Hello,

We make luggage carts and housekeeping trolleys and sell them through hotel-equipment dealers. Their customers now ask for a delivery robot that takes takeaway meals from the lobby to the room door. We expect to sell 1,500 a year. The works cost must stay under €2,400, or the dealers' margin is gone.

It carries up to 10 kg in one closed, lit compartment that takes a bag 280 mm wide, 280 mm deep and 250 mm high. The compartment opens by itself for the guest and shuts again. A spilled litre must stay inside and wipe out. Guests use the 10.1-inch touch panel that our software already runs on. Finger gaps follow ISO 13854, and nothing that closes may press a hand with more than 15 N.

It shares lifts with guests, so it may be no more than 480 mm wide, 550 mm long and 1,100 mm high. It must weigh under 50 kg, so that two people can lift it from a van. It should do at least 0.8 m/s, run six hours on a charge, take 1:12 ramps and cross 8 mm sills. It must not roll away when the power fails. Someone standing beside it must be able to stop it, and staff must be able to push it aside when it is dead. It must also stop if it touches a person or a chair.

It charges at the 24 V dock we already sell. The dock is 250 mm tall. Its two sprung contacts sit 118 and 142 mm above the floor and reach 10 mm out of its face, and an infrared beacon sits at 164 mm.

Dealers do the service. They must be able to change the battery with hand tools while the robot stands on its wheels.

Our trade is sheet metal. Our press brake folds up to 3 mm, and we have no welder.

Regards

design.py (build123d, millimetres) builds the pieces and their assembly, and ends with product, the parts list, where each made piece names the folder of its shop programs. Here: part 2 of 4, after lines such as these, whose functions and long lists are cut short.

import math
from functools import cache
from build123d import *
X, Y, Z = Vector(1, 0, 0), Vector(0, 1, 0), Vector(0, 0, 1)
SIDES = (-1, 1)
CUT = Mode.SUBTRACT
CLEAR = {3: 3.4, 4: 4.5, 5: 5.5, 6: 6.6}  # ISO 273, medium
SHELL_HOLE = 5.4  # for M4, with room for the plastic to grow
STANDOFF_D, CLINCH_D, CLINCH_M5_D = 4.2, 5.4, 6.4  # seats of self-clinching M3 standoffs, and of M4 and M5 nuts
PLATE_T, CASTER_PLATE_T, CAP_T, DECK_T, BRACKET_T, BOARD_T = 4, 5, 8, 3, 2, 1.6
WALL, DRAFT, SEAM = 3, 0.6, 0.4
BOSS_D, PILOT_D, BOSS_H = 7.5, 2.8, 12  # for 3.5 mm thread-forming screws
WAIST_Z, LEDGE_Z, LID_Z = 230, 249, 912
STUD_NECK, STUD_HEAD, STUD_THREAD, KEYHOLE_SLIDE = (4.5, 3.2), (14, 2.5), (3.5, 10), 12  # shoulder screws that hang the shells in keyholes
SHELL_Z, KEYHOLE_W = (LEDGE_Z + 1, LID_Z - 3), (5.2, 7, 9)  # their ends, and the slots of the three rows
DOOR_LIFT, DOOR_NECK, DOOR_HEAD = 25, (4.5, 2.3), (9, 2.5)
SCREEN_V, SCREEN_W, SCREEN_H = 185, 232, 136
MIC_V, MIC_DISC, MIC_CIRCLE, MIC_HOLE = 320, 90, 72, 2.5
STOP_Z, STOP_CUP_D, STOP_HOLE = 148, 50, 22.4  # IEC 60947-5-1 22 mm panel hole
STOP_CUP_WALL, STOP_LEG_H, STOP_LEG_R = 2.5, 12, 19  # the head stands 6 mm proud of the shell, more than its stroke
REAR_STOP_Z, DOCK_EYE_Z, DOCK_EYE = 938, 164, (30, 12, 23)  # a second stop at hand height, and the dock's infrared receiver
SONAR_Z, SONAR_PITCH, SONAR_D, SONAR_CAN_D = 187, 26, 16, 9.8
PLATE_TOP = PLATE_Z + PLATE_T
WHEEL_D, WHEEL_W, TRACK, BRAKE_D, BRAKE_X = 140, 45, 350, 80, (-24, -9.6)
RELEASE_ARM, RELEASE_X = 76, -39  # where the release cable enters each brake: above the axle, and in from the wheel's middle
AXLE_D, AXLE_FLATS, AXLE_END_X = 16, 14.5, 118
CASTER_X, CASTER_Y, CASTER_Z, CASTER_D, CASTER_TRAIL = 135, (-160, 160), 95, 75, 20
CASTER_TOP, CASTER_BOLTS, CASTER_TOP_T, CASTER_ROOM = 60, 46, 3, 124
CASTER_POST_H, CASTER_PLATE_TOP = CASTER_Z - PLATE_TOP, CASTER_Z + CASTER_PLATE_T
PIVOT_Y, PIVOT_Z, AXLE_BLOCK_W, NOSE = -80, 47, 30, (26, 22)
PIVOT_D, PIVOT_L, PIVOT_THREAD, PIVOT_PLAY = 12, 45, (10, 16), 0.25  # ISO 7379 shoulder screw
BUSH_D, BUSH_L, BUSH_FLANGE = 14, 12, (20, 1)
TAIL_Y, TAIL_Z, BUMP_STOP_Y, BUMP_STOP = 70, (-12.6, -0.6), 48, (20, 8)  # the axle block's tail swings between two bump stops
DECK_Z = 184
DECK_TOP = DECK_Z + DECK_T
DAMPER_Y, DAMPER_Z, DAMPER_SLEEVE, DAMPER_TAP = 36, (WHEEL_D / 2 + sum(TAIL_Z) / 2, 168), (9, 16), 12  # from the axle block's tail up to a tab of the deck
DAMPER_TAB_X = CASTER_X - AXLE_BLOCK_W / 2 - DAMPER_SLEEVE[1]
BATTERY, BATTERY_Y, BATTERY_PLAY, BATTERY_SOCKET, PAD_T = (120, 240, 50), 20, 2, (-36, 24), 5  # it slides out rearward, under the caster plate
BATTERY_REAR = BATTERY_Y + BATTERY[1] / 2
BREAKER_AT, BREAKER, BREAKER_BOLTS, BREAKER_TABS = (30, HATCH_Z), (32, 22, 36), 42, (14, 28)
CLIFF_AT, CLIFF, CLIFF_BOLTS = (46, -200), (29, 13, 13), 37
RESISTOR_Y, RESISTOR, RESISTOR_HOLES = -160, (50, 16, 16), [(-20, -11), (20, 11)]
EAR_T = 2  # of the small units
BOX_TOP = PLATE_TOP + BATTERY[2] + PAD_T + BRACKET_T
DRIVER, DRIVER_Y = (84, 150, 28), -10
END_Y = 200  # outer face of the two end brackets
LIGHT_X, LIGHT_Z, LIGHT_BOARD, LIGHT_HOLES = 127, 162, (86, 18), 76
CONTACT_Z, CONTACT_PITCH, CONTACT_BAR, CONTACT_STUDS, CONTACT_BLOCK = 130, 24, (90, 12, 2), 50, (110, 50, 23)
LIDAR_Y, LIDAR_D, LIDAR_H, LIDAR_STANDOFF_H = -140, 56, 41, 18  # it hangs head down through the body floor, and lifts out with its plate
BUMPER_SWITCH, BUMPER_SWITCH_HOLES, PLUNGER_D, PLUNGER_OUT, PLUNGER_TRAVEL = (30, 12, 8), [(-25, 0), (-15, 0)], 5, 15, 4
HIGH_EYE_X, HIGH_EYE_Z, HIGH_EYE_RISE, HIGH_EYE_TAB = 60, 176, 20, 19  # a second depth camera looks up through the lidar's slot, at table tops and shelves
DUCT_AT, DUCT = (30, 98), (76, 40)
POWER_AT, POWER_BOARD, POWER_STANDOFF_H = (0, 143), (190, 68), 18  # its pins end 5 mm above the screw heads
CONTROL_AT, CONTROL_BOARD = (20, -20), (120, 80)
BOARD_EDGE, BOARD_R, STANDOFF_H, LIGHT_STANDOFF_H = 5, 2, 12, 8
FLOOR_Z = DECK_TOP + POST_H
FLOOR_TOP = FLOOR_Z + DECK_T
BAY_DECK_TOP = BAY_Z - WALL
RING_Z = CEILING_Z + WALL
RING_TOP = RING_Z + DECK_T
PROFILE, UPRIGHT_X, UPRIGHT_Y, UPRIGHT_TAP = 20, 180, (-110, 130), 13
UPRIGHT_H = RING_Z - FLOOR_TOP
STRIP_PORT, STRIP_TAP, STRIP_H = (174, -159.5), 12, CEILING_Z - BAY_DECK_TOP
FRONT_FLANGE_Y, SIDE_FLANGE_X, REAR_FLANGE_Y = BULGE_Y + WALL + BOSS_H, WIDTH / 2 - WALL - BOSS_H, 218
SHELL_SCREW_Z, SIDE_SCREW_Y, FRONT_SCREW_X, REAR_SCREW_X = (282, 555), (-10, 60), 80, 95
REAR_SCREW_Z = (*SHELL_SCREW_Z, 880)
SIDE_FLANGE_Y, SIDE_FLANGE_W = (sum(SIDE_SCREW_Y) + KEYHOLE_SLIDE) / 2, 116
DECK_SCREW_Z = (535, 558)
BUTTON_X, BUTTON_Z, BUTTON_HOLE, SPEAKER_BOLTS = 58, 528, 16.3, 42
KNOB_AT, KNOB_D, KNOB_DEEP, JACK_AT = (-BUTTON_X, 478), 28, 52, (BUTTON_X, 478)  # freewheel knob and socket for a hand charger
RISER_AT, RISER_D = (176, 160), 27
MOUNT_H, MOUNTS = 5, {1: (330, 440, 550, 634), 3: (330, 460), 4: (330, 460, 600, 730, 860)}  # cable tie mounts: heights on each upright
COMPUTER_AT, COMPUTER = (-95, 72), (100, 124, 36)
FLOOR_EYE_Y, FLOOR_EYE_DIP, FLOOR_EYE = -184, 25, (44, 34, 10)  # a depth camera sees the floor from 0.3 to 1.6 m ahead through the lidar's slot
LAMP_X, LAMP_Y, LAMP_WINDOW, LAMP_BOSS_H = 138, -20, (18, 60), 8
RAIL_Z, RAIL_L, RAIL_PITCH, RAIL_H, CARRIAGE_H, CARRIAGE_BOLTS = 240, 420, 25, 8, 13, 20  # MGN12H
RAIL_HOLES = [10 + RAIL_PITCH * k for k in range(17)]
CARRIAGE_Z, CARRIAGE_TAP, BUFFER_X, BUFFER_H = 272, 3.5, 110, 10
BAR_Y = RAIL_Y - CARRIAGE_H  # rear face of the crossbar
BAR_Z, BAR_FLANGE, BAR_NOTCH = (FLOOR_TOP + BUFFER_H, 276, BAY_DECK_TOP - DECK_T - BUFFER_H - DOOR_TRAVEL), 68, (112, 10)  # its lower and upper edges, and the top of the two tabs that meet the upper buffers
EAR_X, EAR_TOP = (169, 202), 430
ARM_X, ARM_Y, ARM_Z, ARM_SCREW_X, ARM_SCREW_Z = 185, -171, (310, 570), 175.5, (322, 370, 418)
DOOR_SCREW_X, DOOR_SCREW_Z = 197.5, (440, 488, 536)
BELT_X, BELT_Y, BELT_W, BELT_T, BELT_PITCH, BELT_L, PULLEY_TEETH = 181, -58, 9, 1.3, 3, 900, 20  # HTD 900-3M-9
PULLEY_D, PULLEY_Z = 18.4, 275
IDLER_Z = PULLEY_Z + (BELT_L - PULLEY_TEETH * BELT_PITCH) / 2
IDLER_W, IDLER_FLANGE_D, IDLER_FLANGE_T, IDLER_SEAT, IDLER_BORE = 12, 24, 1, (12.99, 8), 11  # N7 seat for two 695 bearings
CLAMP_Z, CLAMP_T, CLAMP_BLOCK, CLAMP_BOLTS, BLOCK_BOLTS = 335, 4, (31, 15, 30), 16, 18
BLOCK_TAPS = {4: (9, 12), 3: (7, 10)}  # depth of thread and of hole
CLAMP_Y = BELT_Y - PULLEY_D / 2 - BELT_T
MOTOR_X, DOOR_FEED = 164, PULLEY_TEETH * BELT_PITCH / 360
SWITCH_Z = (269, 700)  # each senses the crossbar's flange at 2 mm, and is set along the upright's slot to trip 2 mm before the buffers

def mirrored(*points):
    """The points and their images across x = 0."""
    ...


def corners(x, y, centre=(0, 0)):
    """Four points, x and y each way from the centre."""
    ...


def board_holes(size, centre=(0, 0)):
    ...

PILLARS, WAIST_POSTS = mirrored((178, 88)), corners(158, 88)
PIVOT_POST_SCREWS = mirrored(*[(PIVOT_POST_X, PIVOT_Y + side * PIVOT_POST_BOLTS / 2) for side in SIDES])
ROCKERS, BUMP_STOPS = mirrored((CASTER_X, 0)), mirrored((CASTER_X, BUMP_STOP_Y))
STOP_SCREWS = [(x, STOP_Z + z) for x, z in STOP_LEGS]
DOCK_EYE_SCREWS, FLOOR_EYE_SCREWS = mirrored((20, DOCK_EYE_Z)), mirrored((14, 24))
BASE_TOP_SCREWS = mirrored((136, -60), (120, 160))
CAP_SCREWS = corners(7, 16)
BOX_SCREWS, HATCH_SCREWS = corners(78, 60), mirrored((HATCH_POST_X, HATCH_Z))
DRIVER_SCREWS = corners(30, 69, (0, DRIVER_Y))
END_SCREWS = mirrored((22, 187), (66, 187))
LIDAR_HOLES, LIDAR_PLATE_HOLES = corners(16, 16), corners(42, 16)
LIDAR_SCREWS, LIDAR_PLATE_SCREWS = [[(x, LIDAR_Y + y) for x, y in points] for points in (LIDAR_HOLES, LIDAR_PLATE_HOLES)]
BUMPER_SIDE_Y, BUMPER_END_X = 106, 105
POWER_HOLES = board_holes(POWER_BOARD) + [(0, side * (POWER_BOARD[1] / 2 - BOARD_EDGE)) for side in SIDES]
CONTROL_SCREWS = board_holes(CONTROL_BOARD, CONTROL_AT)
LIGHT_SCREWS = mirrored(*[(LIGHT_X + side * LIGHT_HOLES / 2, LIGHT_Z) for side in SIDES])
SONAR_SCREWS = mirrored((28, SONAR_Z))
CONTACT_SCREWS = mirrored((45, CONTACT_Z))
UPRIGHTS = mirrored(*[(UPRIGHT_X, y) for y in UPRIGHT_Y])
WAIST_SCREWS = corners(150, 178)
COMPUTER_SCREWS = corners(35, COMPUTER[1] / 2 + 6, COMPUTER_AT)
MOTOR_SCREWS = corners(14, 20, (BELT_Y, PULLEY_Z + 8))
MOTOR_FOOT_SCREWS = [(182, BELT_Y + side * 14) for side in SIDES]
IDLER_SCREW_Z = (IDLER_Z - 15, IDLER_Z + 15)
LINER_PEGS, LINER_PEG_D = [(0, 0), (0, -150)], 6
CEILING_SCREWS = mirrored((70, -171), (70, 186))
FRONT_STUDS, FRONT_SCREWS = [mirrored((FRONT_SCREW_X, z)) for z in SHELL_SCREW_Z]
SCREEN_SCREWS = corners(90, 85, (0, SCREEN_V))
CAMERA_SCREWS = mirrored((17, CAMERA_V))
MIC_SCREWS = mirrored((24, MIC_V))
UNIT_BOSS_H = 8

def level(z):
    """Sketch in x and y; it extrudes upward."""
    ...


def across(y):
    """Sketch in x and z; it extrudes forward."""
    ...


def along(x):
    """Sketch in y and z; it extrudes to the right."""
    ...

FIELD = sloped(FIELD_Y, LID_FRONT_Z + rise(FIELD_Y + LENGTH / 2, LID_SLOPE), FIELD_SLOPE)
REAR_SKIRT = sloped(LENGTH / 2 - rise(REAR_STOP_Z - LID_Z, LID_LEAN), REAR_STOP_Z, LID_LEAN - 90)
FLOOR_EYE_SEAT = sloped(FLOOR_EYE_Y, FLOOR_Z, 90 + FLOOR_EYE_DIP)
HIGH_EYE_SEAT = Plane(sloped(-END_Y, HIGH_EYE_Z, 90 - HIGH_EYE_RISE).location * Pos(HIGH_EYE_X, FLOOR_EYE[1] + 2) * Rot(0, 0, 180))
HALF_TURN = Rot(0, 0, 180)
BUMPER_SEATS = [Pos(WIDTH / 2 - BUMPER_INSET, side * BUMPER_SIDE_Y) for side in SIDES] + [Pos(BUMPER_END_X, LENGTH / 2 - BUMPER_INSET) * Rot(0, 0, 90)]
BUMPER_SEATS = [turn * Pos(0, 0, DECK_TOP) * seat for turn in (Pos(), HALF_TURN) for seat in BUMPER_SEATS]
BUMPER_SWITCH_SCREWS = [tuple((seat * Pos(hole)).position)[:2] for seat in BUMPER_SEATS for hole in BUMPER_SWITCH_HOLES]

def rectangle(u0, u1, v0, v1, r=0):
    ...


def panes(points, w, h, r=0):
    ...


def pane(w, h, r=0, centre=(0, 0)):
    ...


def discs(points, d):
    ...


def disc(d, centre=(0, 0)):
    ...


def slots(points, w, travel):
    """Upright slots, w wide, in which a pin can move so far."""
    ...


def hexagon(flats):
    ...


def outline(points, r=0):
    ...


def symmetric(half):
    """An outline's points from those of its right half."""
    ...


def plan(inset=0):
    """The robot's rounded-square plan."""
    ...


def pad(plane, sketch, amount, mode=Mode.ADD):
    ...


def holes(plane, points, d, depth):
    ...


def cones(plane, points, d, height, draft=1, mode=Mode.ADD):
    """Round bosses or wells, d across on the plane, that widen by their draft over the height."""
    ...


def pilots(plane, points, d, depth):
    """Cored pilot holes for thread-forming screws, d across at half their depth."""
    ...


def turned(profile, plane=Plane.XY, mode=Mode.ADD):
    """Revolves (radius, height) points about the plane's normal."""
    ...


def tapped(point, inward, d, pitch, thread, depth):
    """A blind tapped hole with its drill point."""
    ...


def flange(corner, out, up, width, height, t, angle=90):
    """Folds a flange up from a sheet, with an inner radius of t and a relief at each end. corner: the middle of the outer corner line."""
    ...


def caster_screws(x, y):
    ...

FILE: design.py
def make_axle_cap():
    """It stands 0.25 off the block, so its screws, at 2 N m over their patches' drag, clamp the axle's flats."""
    with BuildPart() as p:
        extrude(pane(AXLE_BLOCK_W, 50, 4), CAP_T)
        holes(Plane.XY, CAP_SCREWS, CLEAR[6], CAP_T)
    return p.part


def sleeve(bore, d, height):
    with BuildPart() as p:
        extrude(disc(d), height)
        holes(Plane.XY, [(0, 0)], bore, height)
    return p.part


BOX_X, BOX_Y, BOX_TIE = BATTERY[0] / 2 + BATTERY_PLAY + BRACKET_T, BATTERY_REAR - BATTERY[1] - BRACKET_T, (12, 68)


def make_battery_box():
    t, top = BRACKET_T, BOX_TOP - PLATE_TOP
    x, y = BOX_X, BOX_Y
    with BuildPart() as p:
        pad(level(top), rectangle(2 * t - x, x - 2 * t, y + 2 * t, 88, 2), -t)
        flange((0, y, top), -Y, -Z, 80, 30, t)
        for side in SIDES:
            flange((side * x, 0, top), side * X, -Z, 150, top, t)
            flange((side * (x - t), 0, 0), -Z, side * X, 150, 25, t)
        holes(level(top), DRIVER_SCREWS, CLINCH_D, -t)
        holes(level(0), BOX_SCREWS, CLEAR[5], t)
        tie_slots(along(-x), [(BOX_TIE[0], BOX_TIE[1] - PLATE_TOP)], 2 * x)
    return p.part


def make_battery_pad():
    """It presses the pack onto the bottom plate; nothing grips the pack's sides."""
    with BuildPart() as p:
        extrude(pane(120, 52, 4), PAD_T + 1)
    return p.part


BRACKET_TIES = mirrored((66, 152))


def end_bracket():
    """Carries two light boards and a sonar; its wall faces +y."""
    wall = across(END_Y)
    with BuildPart() as p:
        pad(level(CASTER_PLATE_TOP), rectangle(-86, 86, 178, END_Y, 2), BRACKET_T)
        flange((0, END_Y, CASTER_PLATE_TOP), Y, Z, 172, 30, BRACKET_T)
        pad(wall, outline(symmetric([(86, 113), (86, 125), (174, 146), (174, 178), (74, 178), (40, 198)]), 3), BRACKET_T)
        holes(level(CASTER_PLATE_TOP), END_SCREWS, CLEAR[4], BRACKET_T)
        holes(wall, LIGHT_SCREWS, STANDOFF_D, BRACKET_T)
        pad(wall, panes(mirrored((LIGHT_X, LIGHT_Z)), 20, 14, 3), BRACKET_T, CUT)
        tie_slots(wall, BRACKET_TIES, BRACKET_T)
        holes(wall, SONAR_SCREWS, STANDOFF_D, BRACKET_T)
        pad(wall, pane(24, 14, 3, (0, SONAR_Z - 8)), BRACKET_T, CUT)
    return p.part


def tie_slots(plane, points, t, turn=False):
    """Two slots at each point, with the bridge for a cable tie between them; the cable runs along the plane's x unless turned."""
    pairs = [(u + side * 5 * turn, v + side * 5 * (not turn)) for u, v in points for side in SIDES]
    pad(plane, panes(pairs, *((3.6, 7) if turn else (7, 3.6)), 1), t, CUT)


def make_front_bracket():
    t = BRACKET_T
    with BuildPart() as p:
        add(end_bracket())
        holes(across(END_Y), [(0, STOP_Z)], STOP_HOLE + 2, t)
        holes(across(END_Y), STOP_SCREWS, CLEAR[3], t)
        pad(across(END_Y), pane(FLOOR_EYE[0] + 2 * t, 30, 0, (-HIGH_EYE_X, HIGH_EYE_Z + 15)), t, CUT)
        flange((-HIGH_EYE_X, END_Y, HIGH_EYE_Z), Z, -Y, FLOOR_EYE[0], HIGH_EYE_TAB, t, HIGH_EYE_RISE)
        holes(Plane(HALF_TURN * HIGH_EYE_SEAT.location), FLOOR_EYE_SCREWS, CLEAR[3], -t)
    return p.part


def make_rear_bracket():
    with BuildPart() as p:
        add(end_bracket())
        holes(across(END_Y), CONTACT_SCREWS, CLEAR[4], BRACKET_T)
        pad(across(END_Y), pane(72, 42, 4, (0, CONTACT_Z)), BRACKET_T, CUT)
        pad(across(END_Y), pane(16, 8, 2, (0, DOCK_EYE_Z)), BRACKET_T, CUT)
        holes(across(END_Y), DOCK_EYE_SCREWS, 3, BRACKET_T)
    return p.part


CONTACT_STUD_HOLES = corners(CONTACT_STUDS / 2, CONTACT_PITCH / 2)


def make_contact_block():
    w, h, deep = CONTACT_BLOCK
    bosses = [(x, 0) for x, z in CONTACT_SCREWS]
    with BuildPart() as p:
        extrude(pane(w, h, 6), deep, taper=1)
        fillet(p.edges().group_by(Axis.Z)[-1], 2)
        extrude(pane(w - 2 * WALL, h - 2 * WALL, 3), deep - WALL, taper=1, mode=CUT)
        cones(Plane.XY, bosses, 6.6, deep - WALL, DRAFT)
        pilots(Plane.XY, bosses, PILOT_D, deep - WALL)
        holes(level(deep), CONTACT_STUD_HOLES, CLEAR[4], -WALL)
    return p.part


def make_charging_bar():
    w, h, t = CONTACT_BAR
    with BuildPart() as p:
        extrude(pane(w, h, 4), t)
        holes(Plane.XY, mirrored((CONTACT_STUDS / 2, 0)), 4, t)
    return p.part


DECK_TIES = [(82, -110), (82, 0), (82, 110), (45, -120), (45, 20), (0, -60), (0, 40), (8, 146), (104, -140)]


def make_lidar_deck():
    with BuildPart() as p:
        extrude(outline(symmetric([(60, -182), (150, -150), (194, -118), (194, 130), (140, 180)]), 10), DECK_T)
        for side in SIDES:
            extrude(pane(24, 64, 5, (side * BUMPER_END_X, side * 182)), DECK_T)
            flange((side * DAMPER_TAB_X, DAMPER_Y, DECK_T), side * X, -Z, 24, DECK_TOP - DAMPER_Z[1] + 10, DECK_T)
            holes(along(side * DAMPER_TAB_X), [(DAMPER_Y, DAMPER_Z[1] - DECK_Z)], CLINCH_M5_D, -side * DECK_T)
        holes(Plane.XY, PIVOT_POST_SCREWS + PILLARS + WAIST_POSTS, CLEAR[6], DECK_T)
        holes(Plane.XY, BASE_TOP_SCREWS, CLINCH_D, DECK_T)
        holes(Plane.XY, BUMPER_SWITCH_SCREWS, 3, DECK_T)
        pad(Plane.XY, pane(*DUCT, 15, DUCT_AT), DECK_T, CUT)
        tie_slots(Plane.XY, DECK_TIES, DECK_T, True)
    return p.part


# ---------------------------------------------------------------- upper frame

FLOOR_TIES = [(90, 50), (42, 52), (22, 52), (-105, -75), (110, 150), (-25, 160), (-100, 160)]
FLOOR_EYE_TIES = [(-62, -152), (-62, -116)]


def shell_flanges(z, up, row, rear_height=0):
    """A deck's flanges for one row of the rear shell's screws and of the side shells' studs."""
    screw_z, slot = REAR_SCREW_Z[row], KEYHOLE_W[row]
    height = abs(screw_z - z) + 10
    flange((0, REAR_FLANGE_Y, z), Y, up, 2 * REAR_SCREW_X + 30, rear_height or height, DECK_T)
    holes(across(REAR_FLANGE_Y), mirrored((REAR_SCREW_X, screw_z)), CLINCH_D, DECK_T)
    for side in SIDES:
        wall, t = along(side * SIDE_FLANGE_X), -side * DECK_T
        flange((side * SIDE_FLANGE_X, SIDE_FLANGE_Y, z), side * X, up, SIDE_FLANGE_W, height + 6, DECK_T)
        holes(wall, [(y, screw_z) for y in SIDE_SCREW_Y], slot, t)
        holes(wall, [(y + KEYHOLE_SLIDE, screw_z) for y in SIDE_SCREW_Y], STUD_HEAD[0] + slot - STUD_NECK[0] + 0.5, t)
        pad(wall, panes([(y + KEYHOLE_SLIDE / 2, screw_z) for y in SIDE_SCREW_Y], KEYHOLE_SLIDE, slot), t, CUT)


def make_body_floor():
    sheet, front = level(FLOOR_Z), across(FRONT_FLANGE_Y)
    with BuildPart() as p:
        pad(sheet, plan(4), DECK_T)
        shell_flanges(FLOOR_Z, Z, 0)
        for x, z in FRONT_STUDS:
            flange((x, FRONT_FLANGE_Y, FLOOR_Z), -Y, Z, 30, z + 6 - FLOOR_Z, DECK_T)
            holes(front, [(x, z)], SHELL_HOLE, -DECK_T)
            pad(front, pane(SHELL_HOLE, 6, 0, (x, z + 3)), -DECK_T, CUT)
        flange(FLOOR_EYE_SEAT.origin, -Y, Z, FLOOR_EYE[0], 40, DECK_T, 90 - FLOOR_EYE_DIP)
        holes(FLOOR_EYE_SEAT, FLOOR_EYE_SCREWS, CLEAR[3], -DECK_T)
        holes(sheet, WAIST_POSTS, CLEAR[6], DECK_T)
        holes(sheet, UPRIGHTS, CLEAR[5], DECK_T)
        holes(sheet, WAIST_SCREWS + COMPUTER_SCREWS + MOTOR_FOOT_SCREWS, CLINCH_D, DECK_T)
        holes(sheet, CONTROL_SCREWS + LIDAR_PLATE_SCREWS, STANDOFF_D, DECK_T)
        holes(sheet, [(0, LIDAR_Y)], LIDAR_D + 3, DECK_T)
        pad(sheet, pane(*DUCT, 15, DUCT_AT), DECK_T, CUT)
        tie_slots(sheet, FLOOR_TIES[:3] + FLOOR_EYE_TIES, DECK_T, True)
        tie_slots(sheet, FLOOR_TIES[3:], DECK_T)
    return p.part


def make_lidar_plate():
    with BuildPart() as p:
        extrude(pane(96, 44, 6), BRACKET_T)
        holes(Plane.XY, LIDAR_HOLES + LIDAR_PLATE_HOLES, CLEAR[3], BRACKET_T)
    return p.part


PANEL_TIES = [(-92, 508), (36, 508)]
SPEAKER_SCREWS = corners(SPEAKER_BOLTS / 2, SPEAKER_BOLTS / 2, (0, BUTTON_Z))


def make_bay_deck():
    sheet, inner, rear = level(BAY_DECK_TOP), UPRIGHT_X - PROFILE / 2, across(REAR_FLANGE_Y)
    edge, wing = inner - 2 * DECK_T, SIDE_FLANGE_X - 2 * DECK_T
    half = [(160, FRONT_FLANGE_Y + 2 * DECK_T), (178, -170), (183, -159), (183, -148), (edge, -148), (edge, -40), (wing, -40), (wing, 100), (edge, 100), (edge, 190), (140, REAR_FLANGE_Y - 2 * DECK_T)]
    with BuildPart() as p:
        pad(sheet, outline(symmetric(half), 3), -DECK_T)
        shell_flanges(BAY_DECK_TOP, -Z, 1, 120)
        flange((0, FRONT_FLANGE_Y, BAY_DECK_TOP), -Y, -Z, 2 * FRONT_SCREW_X + 30, BAY_DECK_TOP - SHELL_SCREW_Z[1] + 10, DECK_T)
        holes(across(FRONT_FLANGE_Y), FRONT_SCREWS, CLINCH_D, -DECK_T)
        for x, y in UPRIGHTS:
            side = math.copysign(1, x)
            flange((side * inner, y, BAY_DECK_TOP), side * X, -Z, PROFILE, 54, DECK_T)
            holes(along(side * inner), [(y, z) for z in DECK_SCREW_Z], CLEAR[5], -side * DECK_T)
        holes(sheet, LINER_PEGS, CLEAR[LINER_PEG_D], -DECK_T)
        holes(sheet, mirrored(STRIP_PORT), CLEAR[4], -DECK_T)
        holes(rear, mirrored((BUTTON_X, BUTTON_Z)) + [KNOB_AT], BUTTON_HOLE, DECK_T)
        holes(rear, [JACK_AT], 8.2, DECK_T)
        holes(rear, [(0, BUTTON_Z)], 44, DECK_T)
        holes(rear, SPEAKER_SCREWS, 3, DECK_T)
        tie_slots(rear, PANEL_TIES, DECK_T)
    return p.part


def make_top_ring():
    sheet = level(RING_Z)
    with BuildPart() as p:
        pad(sheet, outline(symmetric([(136, -184), (160, -165), (184, -165), (184, -146), (202, -146), (202, 160), (188, 192), (162, REAR_FLANGE_Y - 2 * DECK_T)]), 3), DECK_T)
        pad(sheet, rectangle(-153, 153, -156, 174, 12), DECK_T, CUT)
        shell_flanges(RING_TOP, -Z, 2)
        holes(sheet, UPRIGHTS, CLEAR[5], DECK_T)
        holes(sheet, mirrored(STRIP_PORT), CLEAR[4], DECK_T)
        holes(sheet, CEILING_SCREWS, CLINCH_D, DECK_T)
        holes(sheet, [RISER_AT], RISER_D, DECK_T)
    return p.part


def upright_section():
    """20 x 20 profile with 6 mm slots."""
    face = PROFILE / 2
    slot = outline(symmetric([(2.7, face - 6.1), (5.4, face - 3.4), (5.4, face - 1.8), (3.1, face - 1.8), (3.1, face + 1)]))
    with BuildSketch() as s:
        RectangleRounded(PROFILE, PROFILE, 1.5)
        add([slot.rotate(Axis.Z, 90 * k) for k in range(4)], mode=CUT)
        Circle(4.2 / 2, mode=CUT)
    return s.sketch


def make_upright():
    with BuildPart() as p:
        extrude(upright_section(), UPRIGHT_H)
        holes(level(0), [(0, 0)], 5, UPRIGHT_TAP)
        holes(level(UPRIGHT_H), [(0, 0)], 5, -UPRIGHT_TAP)
    return p.part


# ---------------------------------------------------------------- door drive

CARRIAGE_SCREWS = mirrored(*corners(CARRIAGE_BOLTS / 2, CARRIAGE_BOLTS / 2, (UPRIGHT_X, CARRIAGE_Z)))
ARM_SCREWS = mirrored(*[(ARM_SCREW_X, z) for z in ARM_SCREW_Z])
BLOCK_SCREWS = [(CLAMP_Y - CLAMP_BLOCK[1] / 2, CLAMP_Z + side * BLOCK_BOLTS / 2) for side in SIDES]
BLOCK_X = EAR_X[1] - DECK_T
CLAMP_SCREWS = [(BELT_X - BLOCK_X + side * CLAMP_BOLTS / 2, 0) for side in SIDES]


def make_crossbar():
    sheet, low = across(BAR_Y), LEDGE_Z + 5
    half = [(EAR_X[1] - 2 * DECK_T, BAR_Z[0]), (EAR_X[1] - 2 * DECK_T, EAR_TOP), (EAR_X[0], EAR_TOP), (EAR_X[0], 290), (EAR_X[0] - 4, 286), (EAR_X[0] - 4, BAR_Z[1] + 8), (EAR_X[0] - 12, BAR_Z[1]),
            (BUFFER_X + 12, BAR_Z[1]), (BUFFER_X + 12, BAR_Z[2]), (BUFFER_X - 12, BAR_Z[2]), (BUFFER_X - 12, BAR_Z[1])]
    with BuildPart() as p:
        pad(sheet, outline(symmetric(half)), DECK_T)
        for side in SIDES:
            flange((side * EAR_X[1], BAR_Y - DECK_T, (low + EAR_TOP) / 2), side * X, Y, EAR_TOP - low, BAR_FLANGE, DECK_T)
        pad(sheet, pane(BAR_NOTCH[0], 2 * BAR_NOTCH[1], 5, (0, BAR_Z[0])), DECK_T, CUT)
        holes(sheet, CARRIAGE_SCREWS, CLEAR[3], DECK_T)
        holes(sheet, ARM_SCREWS, CLINCH_D, DECK_T)
        holes(along(BLOCK_X), BLOCK_SCREWS, CLEAR[4], DECK_T)
    return p.part


@cache
def make_right_arm():
    t, middle, tall = BRACKET_T, sum(ARM_Z) / 2, ARM_Z[1] - ARM_Z[0]
    with BuildPart() as p:
        pad(along(ARM_X), rectangle(ARM_Y, BAR_Y - DECK_T, *ARM_Z), t)
        flange((ARM_X, ARM_Y, middle), -Y, X, tall, 18, t)
        flange((ARM_X + t, BAR_Y - DECK_T, middle), Y, -X, tall, 18, t)
        pad(across(ARM_Y), slots([(DOOR_SCREW_X, z + DOOR_LIFT / 2) for z in DOOR_SCREW_Z], DOOR_NECK[0] + 0.5, DOOR_LIFT - 0.5), -t, CUT)
        holes(across(BAR_Y - DECK_T), ARM_SCREWS[1::2], CLEAR[4], t)
    return p.part


def make_left_arm():
    with BuildPart() as p:
        mirror(make_right_arm(), Plane.YZ)
    return p.part


def make_motor_bracket():
    with BuildPart() as p:
        pad(level(FLOOR_TOP), rectangle(MOTOR_X, 192, BELT_Y - 22, BELT_Y + 22, 2), BRACKET_T)
        flange((MOTOR_X, BELT_Y, FLOOR_TOP), -X, Z, 44, 76, BRACKET_T)
        holes(level(FLOOR_TOP), MOTOR_FOOT_SCREWS, CLEAR[4], BRACKET_T)
        holes(along(MOTOR_X), MOTOR_SCREWS, CLEAR[4], BRACKET_T)
        holes(along(MOTOR_X), [(BELT_Y, PULLEY_Z)], 14.3, BRACKET_T)
    return p.part


def make_idler_plate():
    y = UPRIGHT_Y[0] - BELT_Y
    with BuildPart() as p:
        extrude(outline([(y - 9, -25), (y + 12, -25), (10, -8), (10, 8), (y + 12, 25), (y - 9, 25)], 4), DECK_T)
        holes(Plane.XY, [(y, z - IDLER_Z) for z in IDLER_SCREW_Z], CLEAR[5], DECK_T)
        holes(Plane.XY, [(0, 0)], CLEAR[5], DECK_T)
    return p.part


def make_idler():
    rim, run, seat, t = IDLER_FLANGE_D / 2, PULLEY_D / 2, IDLER_SEAT[0] / 2, IDLER_FLANGE_T
    with BuildPart() as p:
        turned([(seat + 0.3, 0), (rim, 0), (rim, t), (run, t), (run, IDLER_W - t), (rim, IDLER_W - t), (rim, IDLER_W), (IDLER_BORE / 2, IDLER_W), (IDLER_BORE / 2, IDLER_SEAT[1]), (seat, IDLER_SEAT[1]), (seat, 0.3)])
    return p.part


def make_belt_block():
    """With the rear and right shells off, its two screws part a dead drive from the door, at any height."""
    long, deep, high = CLAMP_BLOCK
    with BuildPart() as p:
        pad(along(0), pane(deep, high), -long)
        for side in SIDES:
            tapped((0, 0, side * BLOCK_BOLTS / 2), -X, 4, 0.7, *BLOCK_TAPS[4])
        for x, z in CLAMP_SCREWS:
            tapped((x, deep / 2, z), -Y, 3, 0.5, *BLOCK_TAPS[3])
    return p.part


# ---------------------------------------------------------------- boards

def board(size, screws):
    with BuildPart() as p:
        extrude(pane(*size, BOARD_R), BOARD_T)
        holes(Plane.XY, screws, 3.2, BOARD_T)
    return p.part


def make_power_board():
    return board(POWER_BOARD, POWER_HOLES)


def make_control_board():
    return board(CONTROL_BOARD, board_holes(CONTROL_BOARD))


def make_light_board():
    return board(LIGHT_BOARD, mirrored((LIGHT_HOLES / 2, 0)))


# ---------------------------------------------------------------- bought units

def make_hub_stator():
    """Flatted axle and stator of the hub motor; x runs outward from the wheel's middle."""
    inner = AXLE_END_X - TRACK / 2
    with BuildPart() as p:
        pad(along(inner), disc(AXLE_D), 19 - inner)
        pad(along(inner), panes([(0, side * (AXLE_FLATS / 2 + 2)) for side in SIDES], AXLE_D, 4), CASTER_X + AXLE_BLOCK_W / 2 - AXLE_END_X, CUT)
        pad(along(-5), disc(98), 22)
    return p.part


def make_wheel_brake():
    """Springs press its lining on the rotor's side until its coil is fed, or the cable pulls the lever in its arm."""
    with BuildPart() as p:
        turned([(AXLE_D / 2, BRAKE_X[0]), (BRAKE_D / 2, BRAKE_X[0]), (BRAKE_D / 2, BRAKE_X[1]), (AXLE_D / 2, BRAKE_X[1])], Plane.YZ)
        pad(along(BRAKE_X[0] + 0.5), rectangle(-8, 8, BRAKE_D / 2 - 4.5, RELEASE_ARM + 6, 2), -3)
        pad(along(RELEASE_X), disc(8, (0, RELEASE_ARM)), BRAKE_X[0] - RELEASE_X)
    return p.part


def make_hub_rotor():
    half, bore, dish, floor = WHEEL_W / 2, AXLE_D / 2 + 0.03, BRAKE_D / 2 + 1, BRAKE_X[1] + 0.1
    with BuildPart() as p:
        turned([(bore, floor), (dish, floor), (dish, 3 - half), (56, 3 - half), (56, half - 3), (24, half - 3), (20, half), (0, half),
                (0, 19.1), (bore, 19.1), (bore, 17.1), (49.5, 17.1), (49.5, -5.1), (bore, -5.1)], Plane.YZ)
    return p.part


def make_tyre():
    with BuildPart() as p:
        turned([(56, -WHEEL_W / 2), (WHEEL_D / 2, -WHEEL_W / 2), (WHEEL_D / 2, WHEEL_W / 2), (56, WHEEL_W / 2)], Plane.YZ)
        fillet(p.edges().filter_by(GeomType.CIRCLE).group_by(SortBy.RADIUS)[-1], 8)
    return p.part


def make_bush():
    """z = 0 is the axle block's side."""
    bore, seat, rim, t = PIVOT_D / 2 + 0.01, BUSH_D / 2, BUSH_FLANGE[0] / 2, BUSH_FLANGE[1]
    with BuildPart() as p:
        turned([(bore, t - BUSH_L), (seat, t - BUSH_L), (seat, 0), (rim, 0), (rim, t), (bore, t)])
    return p.part


def make_bump_stop():
    with BuildPart() as p:
        extrude(disc(BUMP_STOP[0]), BUMP_STOP[1])
        extrude(disc(6), -6)
    return p.part


def damper_eye():
    turned([(DAMPER_SLEEVE[0] / 2 + 0.03, -4), (7, -4), (7, 4), (DAMPER_SLEEVE[0] / 2 + 0.03, 4)], Plane.YZ)


def make_damper_tube():
    """It hangs from its eye."""
    with BuildPart() as p:
        damper_eye()
        turned([(0, -5), (3, -5), (3, -8), (6, -8), (6, -68), (2.03, -68), (2.03, -62), (5, -62), (5, -18), (0, -18)])
    return p.part


def make_damper_rod():
    with BuildPart() as p:
        damper_eye()
        turned([(0, 5), (2, 5), (2, 62), (4.97, 62), (4.97, 67), (0, 67)])
    return p.part


def make_damper_sleeve():
    r, half = DAMPER_SLEEVE[0] / 2, DAMPER_SLEEVE[1] / 2
    with BuildPart() as p:
        turned([(2.6, -half), (r + 1, -half), (r + 1, -4.3), (r, -4.3), (r, 4.3), (r + 1, 4.3), (r + 1, half), (2.6, half)], Plane.YZ)
    return p.part


def make_bumper_switch():
    """x = 0 is its nose. The slots let it be set against the shell."""
    long, wide, high = BUMPER_SWITCH
    with BuildPart() as p:
        extrude(rectangle(-long, 0, -wide / 2, wide / 2, 1), high)
        holes(Plane.YZ, [(0, high / 2)], PLUNGER_D + 0.1, -4)
        holes(along(-4), [(0, high / 2)], PLUNGER_D + 1.1, -PLUNGER_TRAVEL - 2)
        pad(Plane.XY, panes(BUMPER_SWITCH_HOLES, 5.4, CLEAR[3], 1.6), high, CUT)
    return p.part


def make_bumper_plunger():
    r = PLUNGER_D / 2
    with BuildPart() as p:
        turned([(0, -6), (r + 0.5, -6), (r + 0.5, -4), (r, -4), (r, PLUNGER_OUT), (0, PLUNGER_OUT)], Plane((0, 0, BUMPER_SWITCH[2] / 2), z_dir=X))
        fillet(p.edges().filter_by(GeomType.CIRCLE).sort_by(Axis.X)[-1], 2)
    return p.part


def make_caster_top():
    with BuildPart() as p:
        pad(level(CASTER_Z), pane(CASTER_TOP, CASTER_TOP, 6), -CASTER_TOP_T)
        holes(level(CASTER_Z), caster_screws(0, 0), CLEAR[5], -CASTER_TOP_T)
        turned([(0, 0), (6, 0), (6, -5), (12, -5), (12, -7), (0, -7)], level(CASTER_Z - CASTER_TOP_T))
    return p.part


def make_caster_fork():
    top, axle = CASTER_Z - CASTER_TOP_T - 0.05, CASTER_D / 2
    with BuildPart() as p:
        turned([(6.05, 0), (22, 0), (22, -10), (13, -10), (13, -4.9), (6.05, -4.9)], level(top))
        for x in (-15.5, 13):
            pad(along(x), outline([(-15, top - 6), (15, top - 6), (CASTER_TRAIL + 10, axle - 8), (CASTER_TRAIL - 6, axle - 8)], 3), 2.5)
        pad(along(-18), disc(8, (CASTER_TRAIL, axle)), 36)
    return p.part

def make_caster_wheel():
    with BuildPart() as p:
        turned([(4.04, -12.8), (9, -12.8), (9, -11), (CASTER_D / 2, -11), (CASTER_D / 2, 11), (9, 11), (9, 12.8), (4.04, 12.8)], Plane.YZ)
        fillet(p.edges().filter_by(GeomType.CIRCLE).group_by(SortBy.RADIUS)[-1], 5)
    return p.part


def make_battery():
    """Its nose leads in under the pad; its socket and a pull strap are at the rear."""
    with BuildPart() as p:
        extrude(pane(*BATTERY[:2], 4), BATTERY[2])
        chamfer(p.edges().group_by(Axis.Z)[-1], 2)
        pad(level(18), pane(40, 28, 5, (28, BATTERY[1] / 2)) - pane(36, 24, 3, (28, BATTERY[1] / 2)), 20)
        pad(across(BATTERY[1] / 2), pane(20, 12, 2, BATTERY_SOCKET), -2)
    return p.part


def eared(size, bolts):
    """A small housing with an ear for an M3 screw at each end."""
    with BuildPart() as p:
        extrude(pane(*size[:2], 1), size[2])
        extrude(pane(bolts + 8, 8, 3), EAR_T)
        holes(Plane.XY, mirrored((bolts / 2, 0)), CLEAR[3], EAR_T)
    return p.part


def make_breaker():
    """Its rocker looks out through the battery's hatch, within the skirt's outline."""
    with BuildPart() as p:
        add(eared(BREAKER, BREAKER_BOLTS))
        pad(across(7), outline([(-12, 0), (-12, -3), (0, -4), (11, -7), (12, 0)]), 14)
    return p.part


def make_cliff_sensor():
    with BuildPart() as p:
        add(eared(CLIFF, CLIFF_BOLTS))
        pad(Plane.XY, discs(mirrored((7, 0)), 7), -2)
        pad(across(CLIFF[1] / 2), pane(8, 5, 0, (0, 9)), -1)
    return p.part


def make_dock_receiver():
    with BuildPart() as p:
        add(eared(DOCK_EYE, 2 * DOCK_EYE_SCREWS[1][0]))
        holes(level(DOCK_EYE[2]), mirrored((6, 0)), 7, -3)
    return p.part


def make_brake_resistor():
    with BuildPart() as p:
        extrude(pane(*RESISTOR[:2]), RESISTOR[2])
        extrude(panes(RESISTOR_HOLES, 10, 8, 1), EAR_T)
        pad(level(RESISTOR[2]), panes([(0, 4 * k) for k in (-1, 0, 1)], RESISTOR[0], 1.6), -2, CUT)
        holes(Plane.XY, RESISTOR_HOLES, CLEAR[3], EAR_T)
    return p.part


def make_depth_camera():
    w, h, deep = FLOOR_EYE
    with BuildPart() as p:
        extrude(rectangle(-w / 2, w / 2, 0, h, 2), deep)
        holes(level(deep), [(0, 6), (11, 6)], 6, -1)
        holes(Plane.XY, FLOOR_EYE_SCREWS, 3, 7)
    return p.part


DRIVER_PORT_Z = 13
DRIVER_SOCKETS = {"phases": (-42, 17, 10), "encoder": (-16, 20, 6)}  # on both sides: y, width, height


def make_wheel_driver():
    w, long, high = DRIVER
    with BuildPart() as p:
        extrude(pane(w, long, 3), 3)
        extrude(pane(w, long - 26, 2), high - 5)
        pad(level(high - 5), panes([(8 * k, 0) for k in range(-4, 5)], 2, long - 30), 5)
        for y, wide, tall in DRIVER_SOCKETS.values():
            pad(along(-w / 2 - 2), pane(wide, tall, 0, (y, DRIVER_PORT_Z)), w + 4)
        pad(across(long / 2 - 13), panes([(-14, DRIVER_PORT_Z), (14, DRIVER_PORT_Z)], 12, 15), -2)
        pad(across(13 - long / 2), pane(10, 10, 0, (0, DRIVER_PORT_Z)), 2)
        holes(Plane.XY, [(x, y - DRIVER_Y) for x, y in DRIVER_SCREWS], CLEAR[4], 3)
    return p.part


def make_lidar():
    with BuildPart() as p:
        turned([(0, 0), (LIDAR_D / 2, 0), (LIDAR_D / 2, 22), (LIDAR_D / 2 - 3, 23), (LIDAR_D / 2 - 4, LIDAR_H - 2), (LIDAR_D / 2 - 6, LIDAR_H), (0, LIDAR_H)])
        holes(Plane.XY, LIDAR_HOLES, 3, 7)
    return p.part


def make_sonar():
    with BuildPart() as p:
        extrude(pane(64, 20, 2), BOARD_T)
        pad(level(BOARD_T), discs(mirrored((SONAR_PITCH / 2, 0)), SONAR_CAN_D), 14.4)
        holes(level(BOARD_T + 14.4), mirrored((SONAR_PITCH / 2, 0)), SONAR_CAN_D - 2, -1)
        pad(Plane.XY, pane(10, 4.6, 0, (0, -7.5)), -6)
        holes(Plane.XY, [(x, 0) for x, z in SONAR_SCREWS], CLEAR[3], BOARD_T)
    return p.part


def make_stop_button():
    with BuildPart() as p:
        turned([(0, -36), (10, -36), (10, -16), (11, -16), (11, 0), (14, 0), (14, 4), (9, 4), (9, 11), (6, 11), (6, 2), (0, 2)])
    return p.part


def make_stop_head():
    with BuildPart() as p:
        turned([(0, 4), (6, 4), (6, 11), (17, 11), (17, 21), (0, 21)])
        fillet(p.edges().filter_by(GeomType.CIRCLE).sort_by(Axis.Z)[-1], 6)
    return p.part


def make_push_button():
    with BuildPart() as p:
        turned([(0, -26), (7, -26), (7, -12), (8, -12), (8, 0), (9.5, 0), (9.5, 11), (7, 11), (7, 12.5), (0, 12.5)])
    return p.part


def make_freewheel_knob():
    """Pulled and given a quarter turn, it holds both brakes off by its cables, and its contact opens the stop chain."""
    r = KNOB_D / 2
    with BuildPart() as p:
        turned([(0, -KNOB_DEEP), (7, -KNOB_DEEP), (7, -12), (8, -12), (8, 0), (r, 0), (r, 11), (6, 11), (6, 21), (r, 24), (r, 28), (r - 2, 30), (0, 30)])
    return p.part


def make_charge_socket():
    """For a 5.5 x 2.1 barrel plug."""
    with BuildPart() as p:
        turned([(0, -13), (3.25, -13), (3.25, -8), (4, -8), (4, 0), (5, 0), (5, 2), (2.8, 2), (2.8, -9), (1, -9), (1, 1), (0, 1)])
    return p.part


def make_speaker():
    with BuildPart() as p:
        extrude(pane(52, 52, 5), 2)
        turned([(0, 2), (23, 2), (15, 12), (15, 22), (0, 22)])
        turned([(0, 0), (21, 0), (6, 6), (0, 4)], mode=CUT)
        holes(Plane.XY, corners(SPEAKER_BOLTS / 2, SPEAKER_BOLTS / 2), CLEAR[3], 2)
    return p.part


COMPUTER_PORT_Z = 18
COMPUTER_SOCKETS = {"control": (-42, 15, 6), "high eye": (2, 15, 7), "audio": (26, 7, 5), "screen": (48, 16, 14)}  # on the right side: y, width, height
COMPUTER_USB_X = {"lidar": 25, "floor eye": 0}  # at the front
AERIALS = [(-40, -40), (-40, 0), (-40, 40)]


def make_computer():
    w, long, high = COMPUTER
    with BuildPart() as p:
        extrude(pane(w, long + 24, 3), 3)
        extrude(pane(w, long, 3), high - 6)
        pad(level(high - 6), panes([(8 * k, 0) for k in range(-3, 6)], 2, long - 6), 6)
        for y, wide, tall in COMPUTER_SOCKETS.values():
            pad(along(w / 2), pane(wide, tall, 0, (y, COMPUTER_PORT_Z)), 1)
        pad(across(-long / 2), panes([(x, COMPUTER_PORT_Z) for x in COMPUTER_USB_X.values()], 15, 7), 1)
        pad(level(high - 6), discs(AERIALS, 6.35), 8)  # SMA
        holes(Plane.XY, [(x - COMPUTER_AT[0], y - COMPUTER_AT[1]) for x, y in COMPUTER_SCREWS], CLEAR[4], 3)
    return p.part


def make_aerial():
    with BuildPart() as p:
        turned([(0, 0), (5, 0), (5, 22), (3.5, 108), (0, 110)])
        holes(Plane.XY, [(0, 0)], 6.35, 10)
    return p.part


def make_rail():
    with BuildPart() as p:
        extrude(rectangle(-6, 6, -RAIL_H, 0), RAIL_L)
        pad(Plane.XY, panes(mirrored((6, -5.5)), 2, 2), RAIL_L, CUT)
        holes(across(0), [(0, z) for z in RAIL_HOLES], 3.5, RAIL_H)
        holes(across(-3.5), [(0, z) for z in RAIL_HOLES], 6, RAIL_H)
    return p.part


def make_carriage():
    with BuildPart() as p:
        extrude(rectangle(-13.5, 13.5, -CARRIAGE_H, -3), 22.7, both=True)
        extrude(outline(symmetric([(6.05, -8.05), (6.05, -6.45), (5.05, -6.45), (5.05, -4.55), (6.05, -4.55), (6.05, 0)])), 23, both=True, mode=CUT)
        holes(across(-CARRIAGE_H), corners(CARRIAGE_BOLTS / 2, CARRIAGE_BOLTS / 2), 3, -CARRIAGE_TAP)
    return p.part


GEARBOX_HOLES = [(y - BELT_Y, z - PULLEY_Z) for y, z in MOTOR_SCREWS]


def make_door_motor():
    with BuildPart() as p:
        pad(Plane.YZ, rectangle(-20, 20, -20, 38, 4), -32)
        pad(level(38), disc(31, (-16, 0)), 57)
        pad(level(95), disc(28, (-16, 0)), 12)
        pad(along(-26), pane(17, 6, 0, (0, 101)), -8)
        pad(Plane.YZ, disc(14), 2)
        holes(along(2), [(0, 0)], 8.06, -26)
        holes(along(-10), [(0, 0)], 26, -8)
        holes(Plane.YZ, GEARBOX_HOLES, 4, -8)
    return p.part


def shaft_section():
    with BuildSketch() as s:
        Circle(4)
        add(rectangle(3, 5, -4, 4), mode=CUT)
    return s.sketch


def make_motor_shaft():
    with BuildPart() as p:
        pad(along(3), disc(8), -26)
        pad(along(-10.1), disc(25), -7.8)
        pad(along(3), shaft_section(), 19)
    return p.part


def make_pulley():
    r, rim, half = PULLEY_D / 2, IDLER_FLANGE_D / 2, IDLER_W / 2
    grooves = [((r - 0.2) * math.cos(k * math.tau / PULLEY_TEETH), (r - 0.2) * math.sin(k * math.tau / PULLEY_TEETH)) for k in range(PULLEY_TEETH)]
    with BuildPart() as p:
        turned([(0, -13), (8, -13), (8, -half), (rim, -half), (rim, 1 - half), (r, 1 - half), (r, half - 1), (rim, half - 1), (rim, half), (0, half)], Plane.YZ)
        holes(along(1 - half), grooves, 1.9, 2 * half - 2)
        pad(along(-13), shaft_section(), 20, CUT)
        holes(across(0), [(-9.5, 0)], 3, -9)
    return p.part


def make_belt_plate():
    with BuildPart() as p:
        extrude(pane(CLAMP_BOLTS + 9, 8 * BELT_PITCH), CLAMP_T)
        holes(along(-CLAMP_BOLTS), [((k - 3.5) * BELT_PITCH, 0.3) for k in range(8)], 1.9, 2 * CLAMP_BOLTS)
        holes(Plane.XY, mirrored((CLAMP_BOLTS / 2, 0)), CLEAR[3], CLAMP_T)
    return p.part


def make_belt():  # only its back is drawn, without the teeth
    span = IDLER_Z - PULLEY_Z
    with BuildPart() as p:
        with BuildSketch(Plane.YZ):
            with Locations((0, span / 2)):
                SlotCenterToCenter(span, PULLEY_D + 2 * BELT_T, rotation=90)
                SlotCenterToCenter(span, PULLEY_D, rotation=90, mode=CUT)
        extrude(amount=BELT_W / 2, both=True)
    return p.part


def make_end_switch():
    with BuildPart() as p:
        extrude(pane(16, 30, 1), 7)
        holes(Plane.XY, [(0, -3), (0, 9)], CLEAR[3], 7)
        holes(level(3.5), [(0, -3), (0, 9)], 6.4, 7)
    return p.part


SCREEN_PORT_V, SCREEN_PORT_W = 50, -18
SCREEN_SOCKETS = {"power": (70, 8, 6), "data": (45, 16, 13), "microphones": (-45, 10, 5)}  # at the rear: x, width, height


def make_touchscreen():
    """z = 0 is the lid's underside."""
    ears = [(x, v - SCREEN_V) for x, v in SCREEN_SCREWS]
    with BuildPart() as p:
        pad(level(-2), pane(SCREEN_W + 14, SCREEN_H + 18, 4), -8)
        pad(level(-10), rectangle(-85, 85, -30, SCREEN_PORT_V - 1, 4), -16)
        for x, wide, tall in SCREEN_SOCKETS.values():
            pad(across(SCREEN_PORT_V), pane(wide, tall, 0, (x, SCREEN_PORT_W)), 2)
        pad(across(-29), pane(10, 5, 0, (0, -15)), 2)
        pad(level(-UNIT_BOSS_H), panes([(x, v - math.copysign(5, v)) for x, v in ears], 14, 22, 3), -2)
        holes(level(-UNIT_BOSS_H), ears, CLEAR[3], -2)
    return p.part


def make_screen_glass():
    with BuildPart() as p:
        pad(level(-2), pane(SCREEN_W + 14, SCREEN_H + 18, 4), 1.3)
    return p.part


def make_screen_gasket():
    with BuildPart() as p:
        extrude(pane(SCREEN_W + 14, SCREEN_H + 18, 4), 1)
        pad(Plane.XY, pane(SCREEN_W - 7, SCREEN_H - 6, 1), 1, CUT)
    return p.part


def make_camera():
    with BuildPart() as p:
        pad(Plane.XY, pane(42, 20, 2), -BOARD_T)
        extrude(disc(14), UNIT_BOSS_H - 0.3)
        pad(level(-BOARD_T), rectangle(-4.5, 4.5, 5, 10), -4.4)
        holes(Plane.XY, [(x, 0) for x, v in CAMERA_SCREWS], CLEAR[3], -BOARD_T)
    return p.part


def make_microphone_array():
    ports = [(MIC_CIRCLE / 2 * math.sin(k * math.pi / 3), MIC_CIRCLE / 2 * math.cos(k * math.pi / 3)) for k in range(6)]
    with BuildPart() as p:
        pad(Plane.XY, disc(MIC_CIRCLE + 12), -BOARD_T)
        extrude(discs(ports, 8), UNIT_BOSS_H)
        holes(Plane.XY, ports, MIC_HOLE, UNIT_BOSS_H)
        pad(level(-BOARD_T), rectangle(-4.5, 4.5, -30, -25), -4.4)
        holes(Plane.XY, [(x, 0) for x, v in MIC_SCREWS], CLEAR[3], -BOARD_T)
    return p.part


def make_buffer():
    with BuildPart() as p:
        turned([(0, 0), (11, 0), (9.25, -BUFFER_H), (0, -BUFFER_H)])
    return p.part


def make_tie_mount():
    """For a 6 mm slot; z = 0 is the profile's face, and the slot runs along y."""
    with BuildPart() as p:
        pad(across(7), outline(symmetric([(4, -4.3), (5, -3.3), (5, -1.8), (2.95, -1.8), (2.95, 0), (6, 0), (6, MOUNT_H)])), 14)
        pad(along(-6), rectangle(-2.8, 2.8, 1, 3), 12, CUT)
    return p.part


def make_grommet():
    with BuildPart() as p:
        pad(level(-1.5), pane(DUCT[0] + 4, DUCT[1] + 4, 17), DECK_T + 3)
        pad(Plane.XY, pane(2 * DUCT[0], 2 * DUCT[1]), DECK_T, CUT)
        extrude(pane(*DUCT, 15), DECK_T)
        pad(level(-1.5), pane(DUCT[0] - 4, DUCT[1] - 4, 13), DECK_T + 3, CUT)
    return p.part


# ---------------------------------------------------------------- standard parts

@cache
def cap_screw(d, length):
    """ISO 4762"""
    head, key = {3: (5.5, 2.5), 4: (7, 3), 5: (8.5, 4), 6: (10, 5)}[d]
    with BuildPart() as p:
        turned([(0, -length), (0.38 * d, -length), (d / 2, 0.12 * d - length), (d / 2, 0), (head / 2, 0), (head / 2, 0.9 * d), (0.45 * head, d), (0, d)])
        pad(level(d), hexagon(key), -0.55 * d, CUT)
    return p.part


@cache
def button_screw(d, length):
    """ISO 7380"""
    head, high, key = 0.95 * d, 0.55 * d, {3: 2, 4: 2.5, 5: 3}[d]
    with BuildPart() as p:
        turned([(0, -length), (0.38 * d, -length), (d / 2, 0.12 * d - length), (d / 2, 0), (head, 0), (head, 0.15 * high), (0.9 * head, 0.4 * high), (0.42 * head, high), (0, high)])
        pad(level(high), hexagon(key), -0.6 * high, CUT)
    return p.part


def make_pivot_screw():
    """ISO 7379; its shoulder is f9."""
    shoulder, core, tip = PIVOT_D / 2 - 0.015, PIVOT_THREAD[0] / 2, -PIVOT_L - PIVOT_THREAD[1]
    with BuildPart() as p:
        turned([(0, tip), (core - 1, tip), (core, tip + 1), (core, -PIVOT_L), (shoulder, -PIVOT_L), (shoulder, 0), (9, 0), (9, 8.2), (8.2, 9), (0, 9)])
        pad(level(9), hexagon(6), -5, CUT)
    return p.part


def stud(shoulder, cap):
    """z = 0 is the face of the boss."""
    (d, length), (neck, low), (head, high) = STUD_THREAD, shoulder, cap
    with BuildPart() as p:
        turned([(0, -length), (0.3 * d, -length), (d / 2, 1 - length), (d / 2, 0), (neck / 2, 0), (neck / 2, low), (head / 2 - 0.6, low), (head / 2, low + 0.6), (head / 2, low + high), (0, low + high)])
        for size in ((d, d / 5), (d / 5, d)):
            pad(level(low + high), pane(*size), -0.45 * d, CUT)
    return p.part


@cache
def tapping_screw(d, length):
    with BuildPart() as p:
        turned([(0, -length), (0.1 * d, -length), (d / 2, 0.8 * d - length), (d / 2, 0), (0.95 * d, 0), (0.95 * d, 0.48 * d), (0.63 * d, 0.83 * d), (0, 0.83 * d)])
        for size in ((d, d / 5), (d / 5, d)):
            pad(level(0.83 * d), pane(*size), -0.45 * d, CUT)
    return p.part


def pin(d, length):
    with BuildPart() as p:
        extrude(disc(d), length)
    return p.part


def nut(d, flats, height):
    with BuildPart() as p:
        extrude(hexagon(flats), height)
        holes(Plane.XY, [(0, 0)], d, height)
    return p.part


def lock_nut(d):
    """ISO 10511"""
    flats, high, collar = {4: (7, 3.2, 1.8), 5: (8, 4.7, 1.5)}[d]
    with BuildPart() as p:
        add(nut(d, flats, high))
        turned([(d / 2, high), (0.47 * flats, high), (0.4 * flats, high + collar), (d / 2, high + collar)])
    return p.part


def clinch_nut(d):
    seat, body = {4: (CLINCH_D, 7.9), 5: (CLINCH_M5_D, 8.7)}[d]
    with BuildPart() as p:
        turned([(d / 2, -0.9), (seat / 2, -0.9), (seat / 2, 0), (body / 2, 0), (body / 2, 2), (d / 2, 2)])
    return p.part


def slot_nut(d):
    """For a 6 mm slot; z = 0 is the profile's face, and the slot runs along y."""
    with BuildPart() as p:
        pad(across(5), outline(symmetric([(3.5, -4.8), (5, -3.3), (5, -1.8), (2.95, -1.8), (2.95, -0.6)])), 10)
        holes(Plane.XY, [(0, 0)], d, -5)
    return p.part


# ---------------------------------------------------------------- places

CASTERS = mirrored(*[(CASTER_X, y) for y in CASTER_Y])
STOP_SEATS = [Plane((0, -END_Y - STOP_LEG_H - STOP_CUP_WALL, STOP_Z), x_dir=X, z_dir=-Y), REAR_SKIRT]
END_IN, CONTACT_Y, LAMP_Z = END_Y - BRACKET_T, END_Y + CONTACT_BLOCK[2], RING_Z + LAMP_BOSS_H
CAP_Z = (WHEEL_D - AXLE_FLATS) / 2 - CAP_T
LIDAR_Z, DAMPER_EYES = FLOOR_Z + LIDAR_STANDOFF_H, [(DAMPER_Y, z) for z in DAMPER_Z]
STUDS = [(x, CONTACT_Z + z) for x, z in CONTACT_STUD_HOLES]
TERMINAL_Y = CONTACT_Y - WALL - 3.2  # the ring terminals lie between two nuts; their thickness is left out
UNIT_SEAT = FIELD.offset(-WALL - UNIT_BOSS_H)
UPRIGHT_IN, UPRIGHT_OUT = UPRIGHT_X - PROFILE / 2, UPRIGHT_X + PROFILE / 2
DECK_NUTS = [(y, z) for y in UPRIGHT_Y for z in DECK_SCREW_Z]
IDLER_NUTS = [(UPRIGHT_Y[0], z) for z in IDLER_SCREW_Z]
RAIL_NUTS = mirrored(*[(UPRIGHT_X, RAIL_Z + RAIL_HOLES[k]) for k in (2, 5, 9, 13, 16)])
SWITCH_NUTS = [(UPRIGHT_Y[0], z + dz) for z in SWITCH_Z for dz in (-3, 9)]
IDLER_X, IDLER_AT = BELT_X - IDLER_W / 2, (BELT_Y, IDLER_Z)
MOUNT_PLACES = [(k, z) for k, heights in MOUNTS.items() for z in heights]
COUNT = {}


def on(plane, points, spin=0):
    """Places whose z is the plane's normal."""
    return [plane.location * Pos(u, v) * Rot(0, 0, spin) for u, v in points]


def under(plane, points, spin=0):
    """Places whose z points against the plane's normal."""
    return [place * Rot(180, 0, 0) for place in on(plane, points, spin)]


def inward(x, points):
    """Places at -x, then at +x, that face the middle."""
    return on(along(-x), points) + under(along(x), points)


def outward(x, points):
    """Places at -x, then at +x, that face away from the middle."""
    return under(along(-x), points) + on(along(x), points)


def both_ends(places):
    """The places turned half round the robot's axis, then as given."""
    return [HALF_TURN * place for place in places] + places


def on_rockers(places):
    """The places on the left rocker, then on the right one."""
    return [Pos(x, y) * place for x, y in ROCKERS for place in places]


def placed(name, piece, places):
    COUNT[name] = len(places)
    return [place * piece for place in places]


def each(name, *numbers):
    """The names of these copies of a piece, or of all."""
    return [f"{name}-{k}" for k in numbers or range(1, COUNT[name] + 1)]


def put(copies, way=None, travel=40):
    step = {"put": [copies] if isinstance(copies, str) else copies}
    return step if way is None else {**step, "from": list(way), "travel": travel}


def group(name, *steps):
    return {"group": name, "steps": list(steps)}


def joined(copies, to, how):
    return [[copy, to, how] for copy in copies]


def made(folder, material, finish):
    return {"folder": folder, "material": material, "finish": finish}


def unit(name, material, finish, grams, threads=()):
    return {"bought": name, "material": material, "finish": finish, "grams": grams, **({"threads": threads} if threads else {})}


def thread(male, d, pitch, start, way, length):
    return {"male": male, "d": d, "pitch": pitch, "from": list(start), "to": list(Vector(start) + way * length)}


def tapped_holes(plane, points, d, depth):
    return [thread(False, d, {3: 0.5, 4: 0.7}[d], plane.from_local_coords(p), plane.z_dir, depth) for p in points]


def rear_nuts(z):
    return on(across(REAR_FLANGE_Y - DECK_T), mirrored((REAR_SCREW_X, z)))


CLINCHED = [(sheet, place) for sheet, places in {
    "Battery box-1": under(level(BOX_TOP - BRACKET_T), DRIVER_SCREWS),
    "Lidar deck-1": under(level(DECK_Z), BASE_TOP_SCREWS),
    "Body floor-1": under(level(FLOOR_Z), WAIST_SCREWS + COMPUTER_SCREWS + MOTOR_FOOT_SCREWS) + rear_nuts(REAR_SCREW_Z[0]),
    "Bay deck-1": rear_nuts(REAR_SCREW_Z[1]) + under(across(FRONT_FLANGE_Y + DECK_T), FRONT_SCREWS),
    "Top ring-1": on(level(RING_TOP), CEILING_SCREWS) + rear_nuts(REAR_SCREW_Z[2]),
    "Crossbar-1": under(across(BAR_Y), ARM_SCREWS),
}.items() for place in places]


def nuts_in(sheet):
    return {f"Clinch nut-{k}": place for k, (host, place) in enumerate(CLINCHED, 1) if host == sheet}


def clinched(sheet):
    """The steps that press a sheet's nuts in."""
    return [put(copy, Plane(place).z_dir, 8) for copy, place in nuts_in(sheet).items()]


PAINTED, PLATED = ("mild steel S235", "black paint"), ("mild steel S235", "zinc steel")
MACHINED, DECK_SHEET, EXTRUDED = ("aluminium 6061-T6", "aluminium"), ("aluminium 5052-H32", "aluminium"), ("aluminium 6063-T6", "aluminium")
WHITE_ABS, OPAL = ("ABS", "#f1eee8 plastic"), ("PC", "#d9ecff plastic")
HUB = "hub servo motor 5.5 inch, 24 V 150 W, 5 N m, direct drive, with spring-applied brake 3 N m with hand release, sealed bearings, 1024-line encoder, solid tyre"
CASTER = "swivel caster 75 mm, ball bearing, 50 kg"
DAMPER = "oil damper 12 mm, stroke 39, both ways 1.5 N s/mm, relieved at 150 N, with sleeved eyes"
PLUNGER_SWITCH = "plunger limit switch, 1 NC, gold contact, sprung out with 5 N, trips at 1 of 4 mm, with JST PH socket"
RAIL = "profile rail MGN12, 420 long, with MGN12H carriage"
GEARMOTOR = "DC worm gear motor 24 V 15 W, 110 rpm, 0.5 N m, self-locking, with Hall encoder and suppression capacitors"
SCREEN = "10.1 inch touchscreen panel computer 12 V 8 W"

# ---------------------------------------------------------------- wiring

def socket(board, ref, **more):
    return {"board": board, "ref": ref, **more}


def power(ref, **more):
    return socket("Power board-1", ref, **more)


def control(ref, **more):
    return socket("Control board-1", ref, **more)


def light(k):
    return socket(f"Light board-{k}", "J1")


def end(copy, by, at, out, row, **more):
    return {"on": copy, "by": by, "at": list(Vector(at)), "out": list(out), "row": list(row), **more}


def computer(name, by, **more):
    return end("Computer-1", by, (COMPUTER_AT[0] + COMPUTER[0] / 2 + 1, COMPUTER_AT[1] + COMPUTER_SOCKETS[name][0], FLOOR_TOP + COMPUTER_PORT_Z), X, Y, **more)


def computer_usb(name):
    return end("Computer-1", "USB-A", (COMPUTER_AT[0] + COMPUTER_USB_X[name], COMPUTER_AT[1] - COMPUTER[1] / 2 - 1, FLOOR_TOP + COMPUTER_PORT_Z), -Y, X, after="Computer screw-1")


def depth_camera(k, seat):
    return end(f"Depth camera-{k}", "lead", seat.from_local_coords((-FLOOR_EYE[0] / 2, 26, FLOOR_EYE[2] / 2)), -seat.x_dir, seat.y_dir)


def bumper_switch(k):
    seat = Plane(BUMPER_SEATS[k - 1])
    return end(f"Bumper switch-{k}", "JST PH 2", seat.from_local_coords((-BUMPER_SWITCH[0], 0, BUMPER_SWITCH[2] / 2)), -seat.x_dir, seat.y_dir, keyed="numbered; in one loop, their order does not matter")
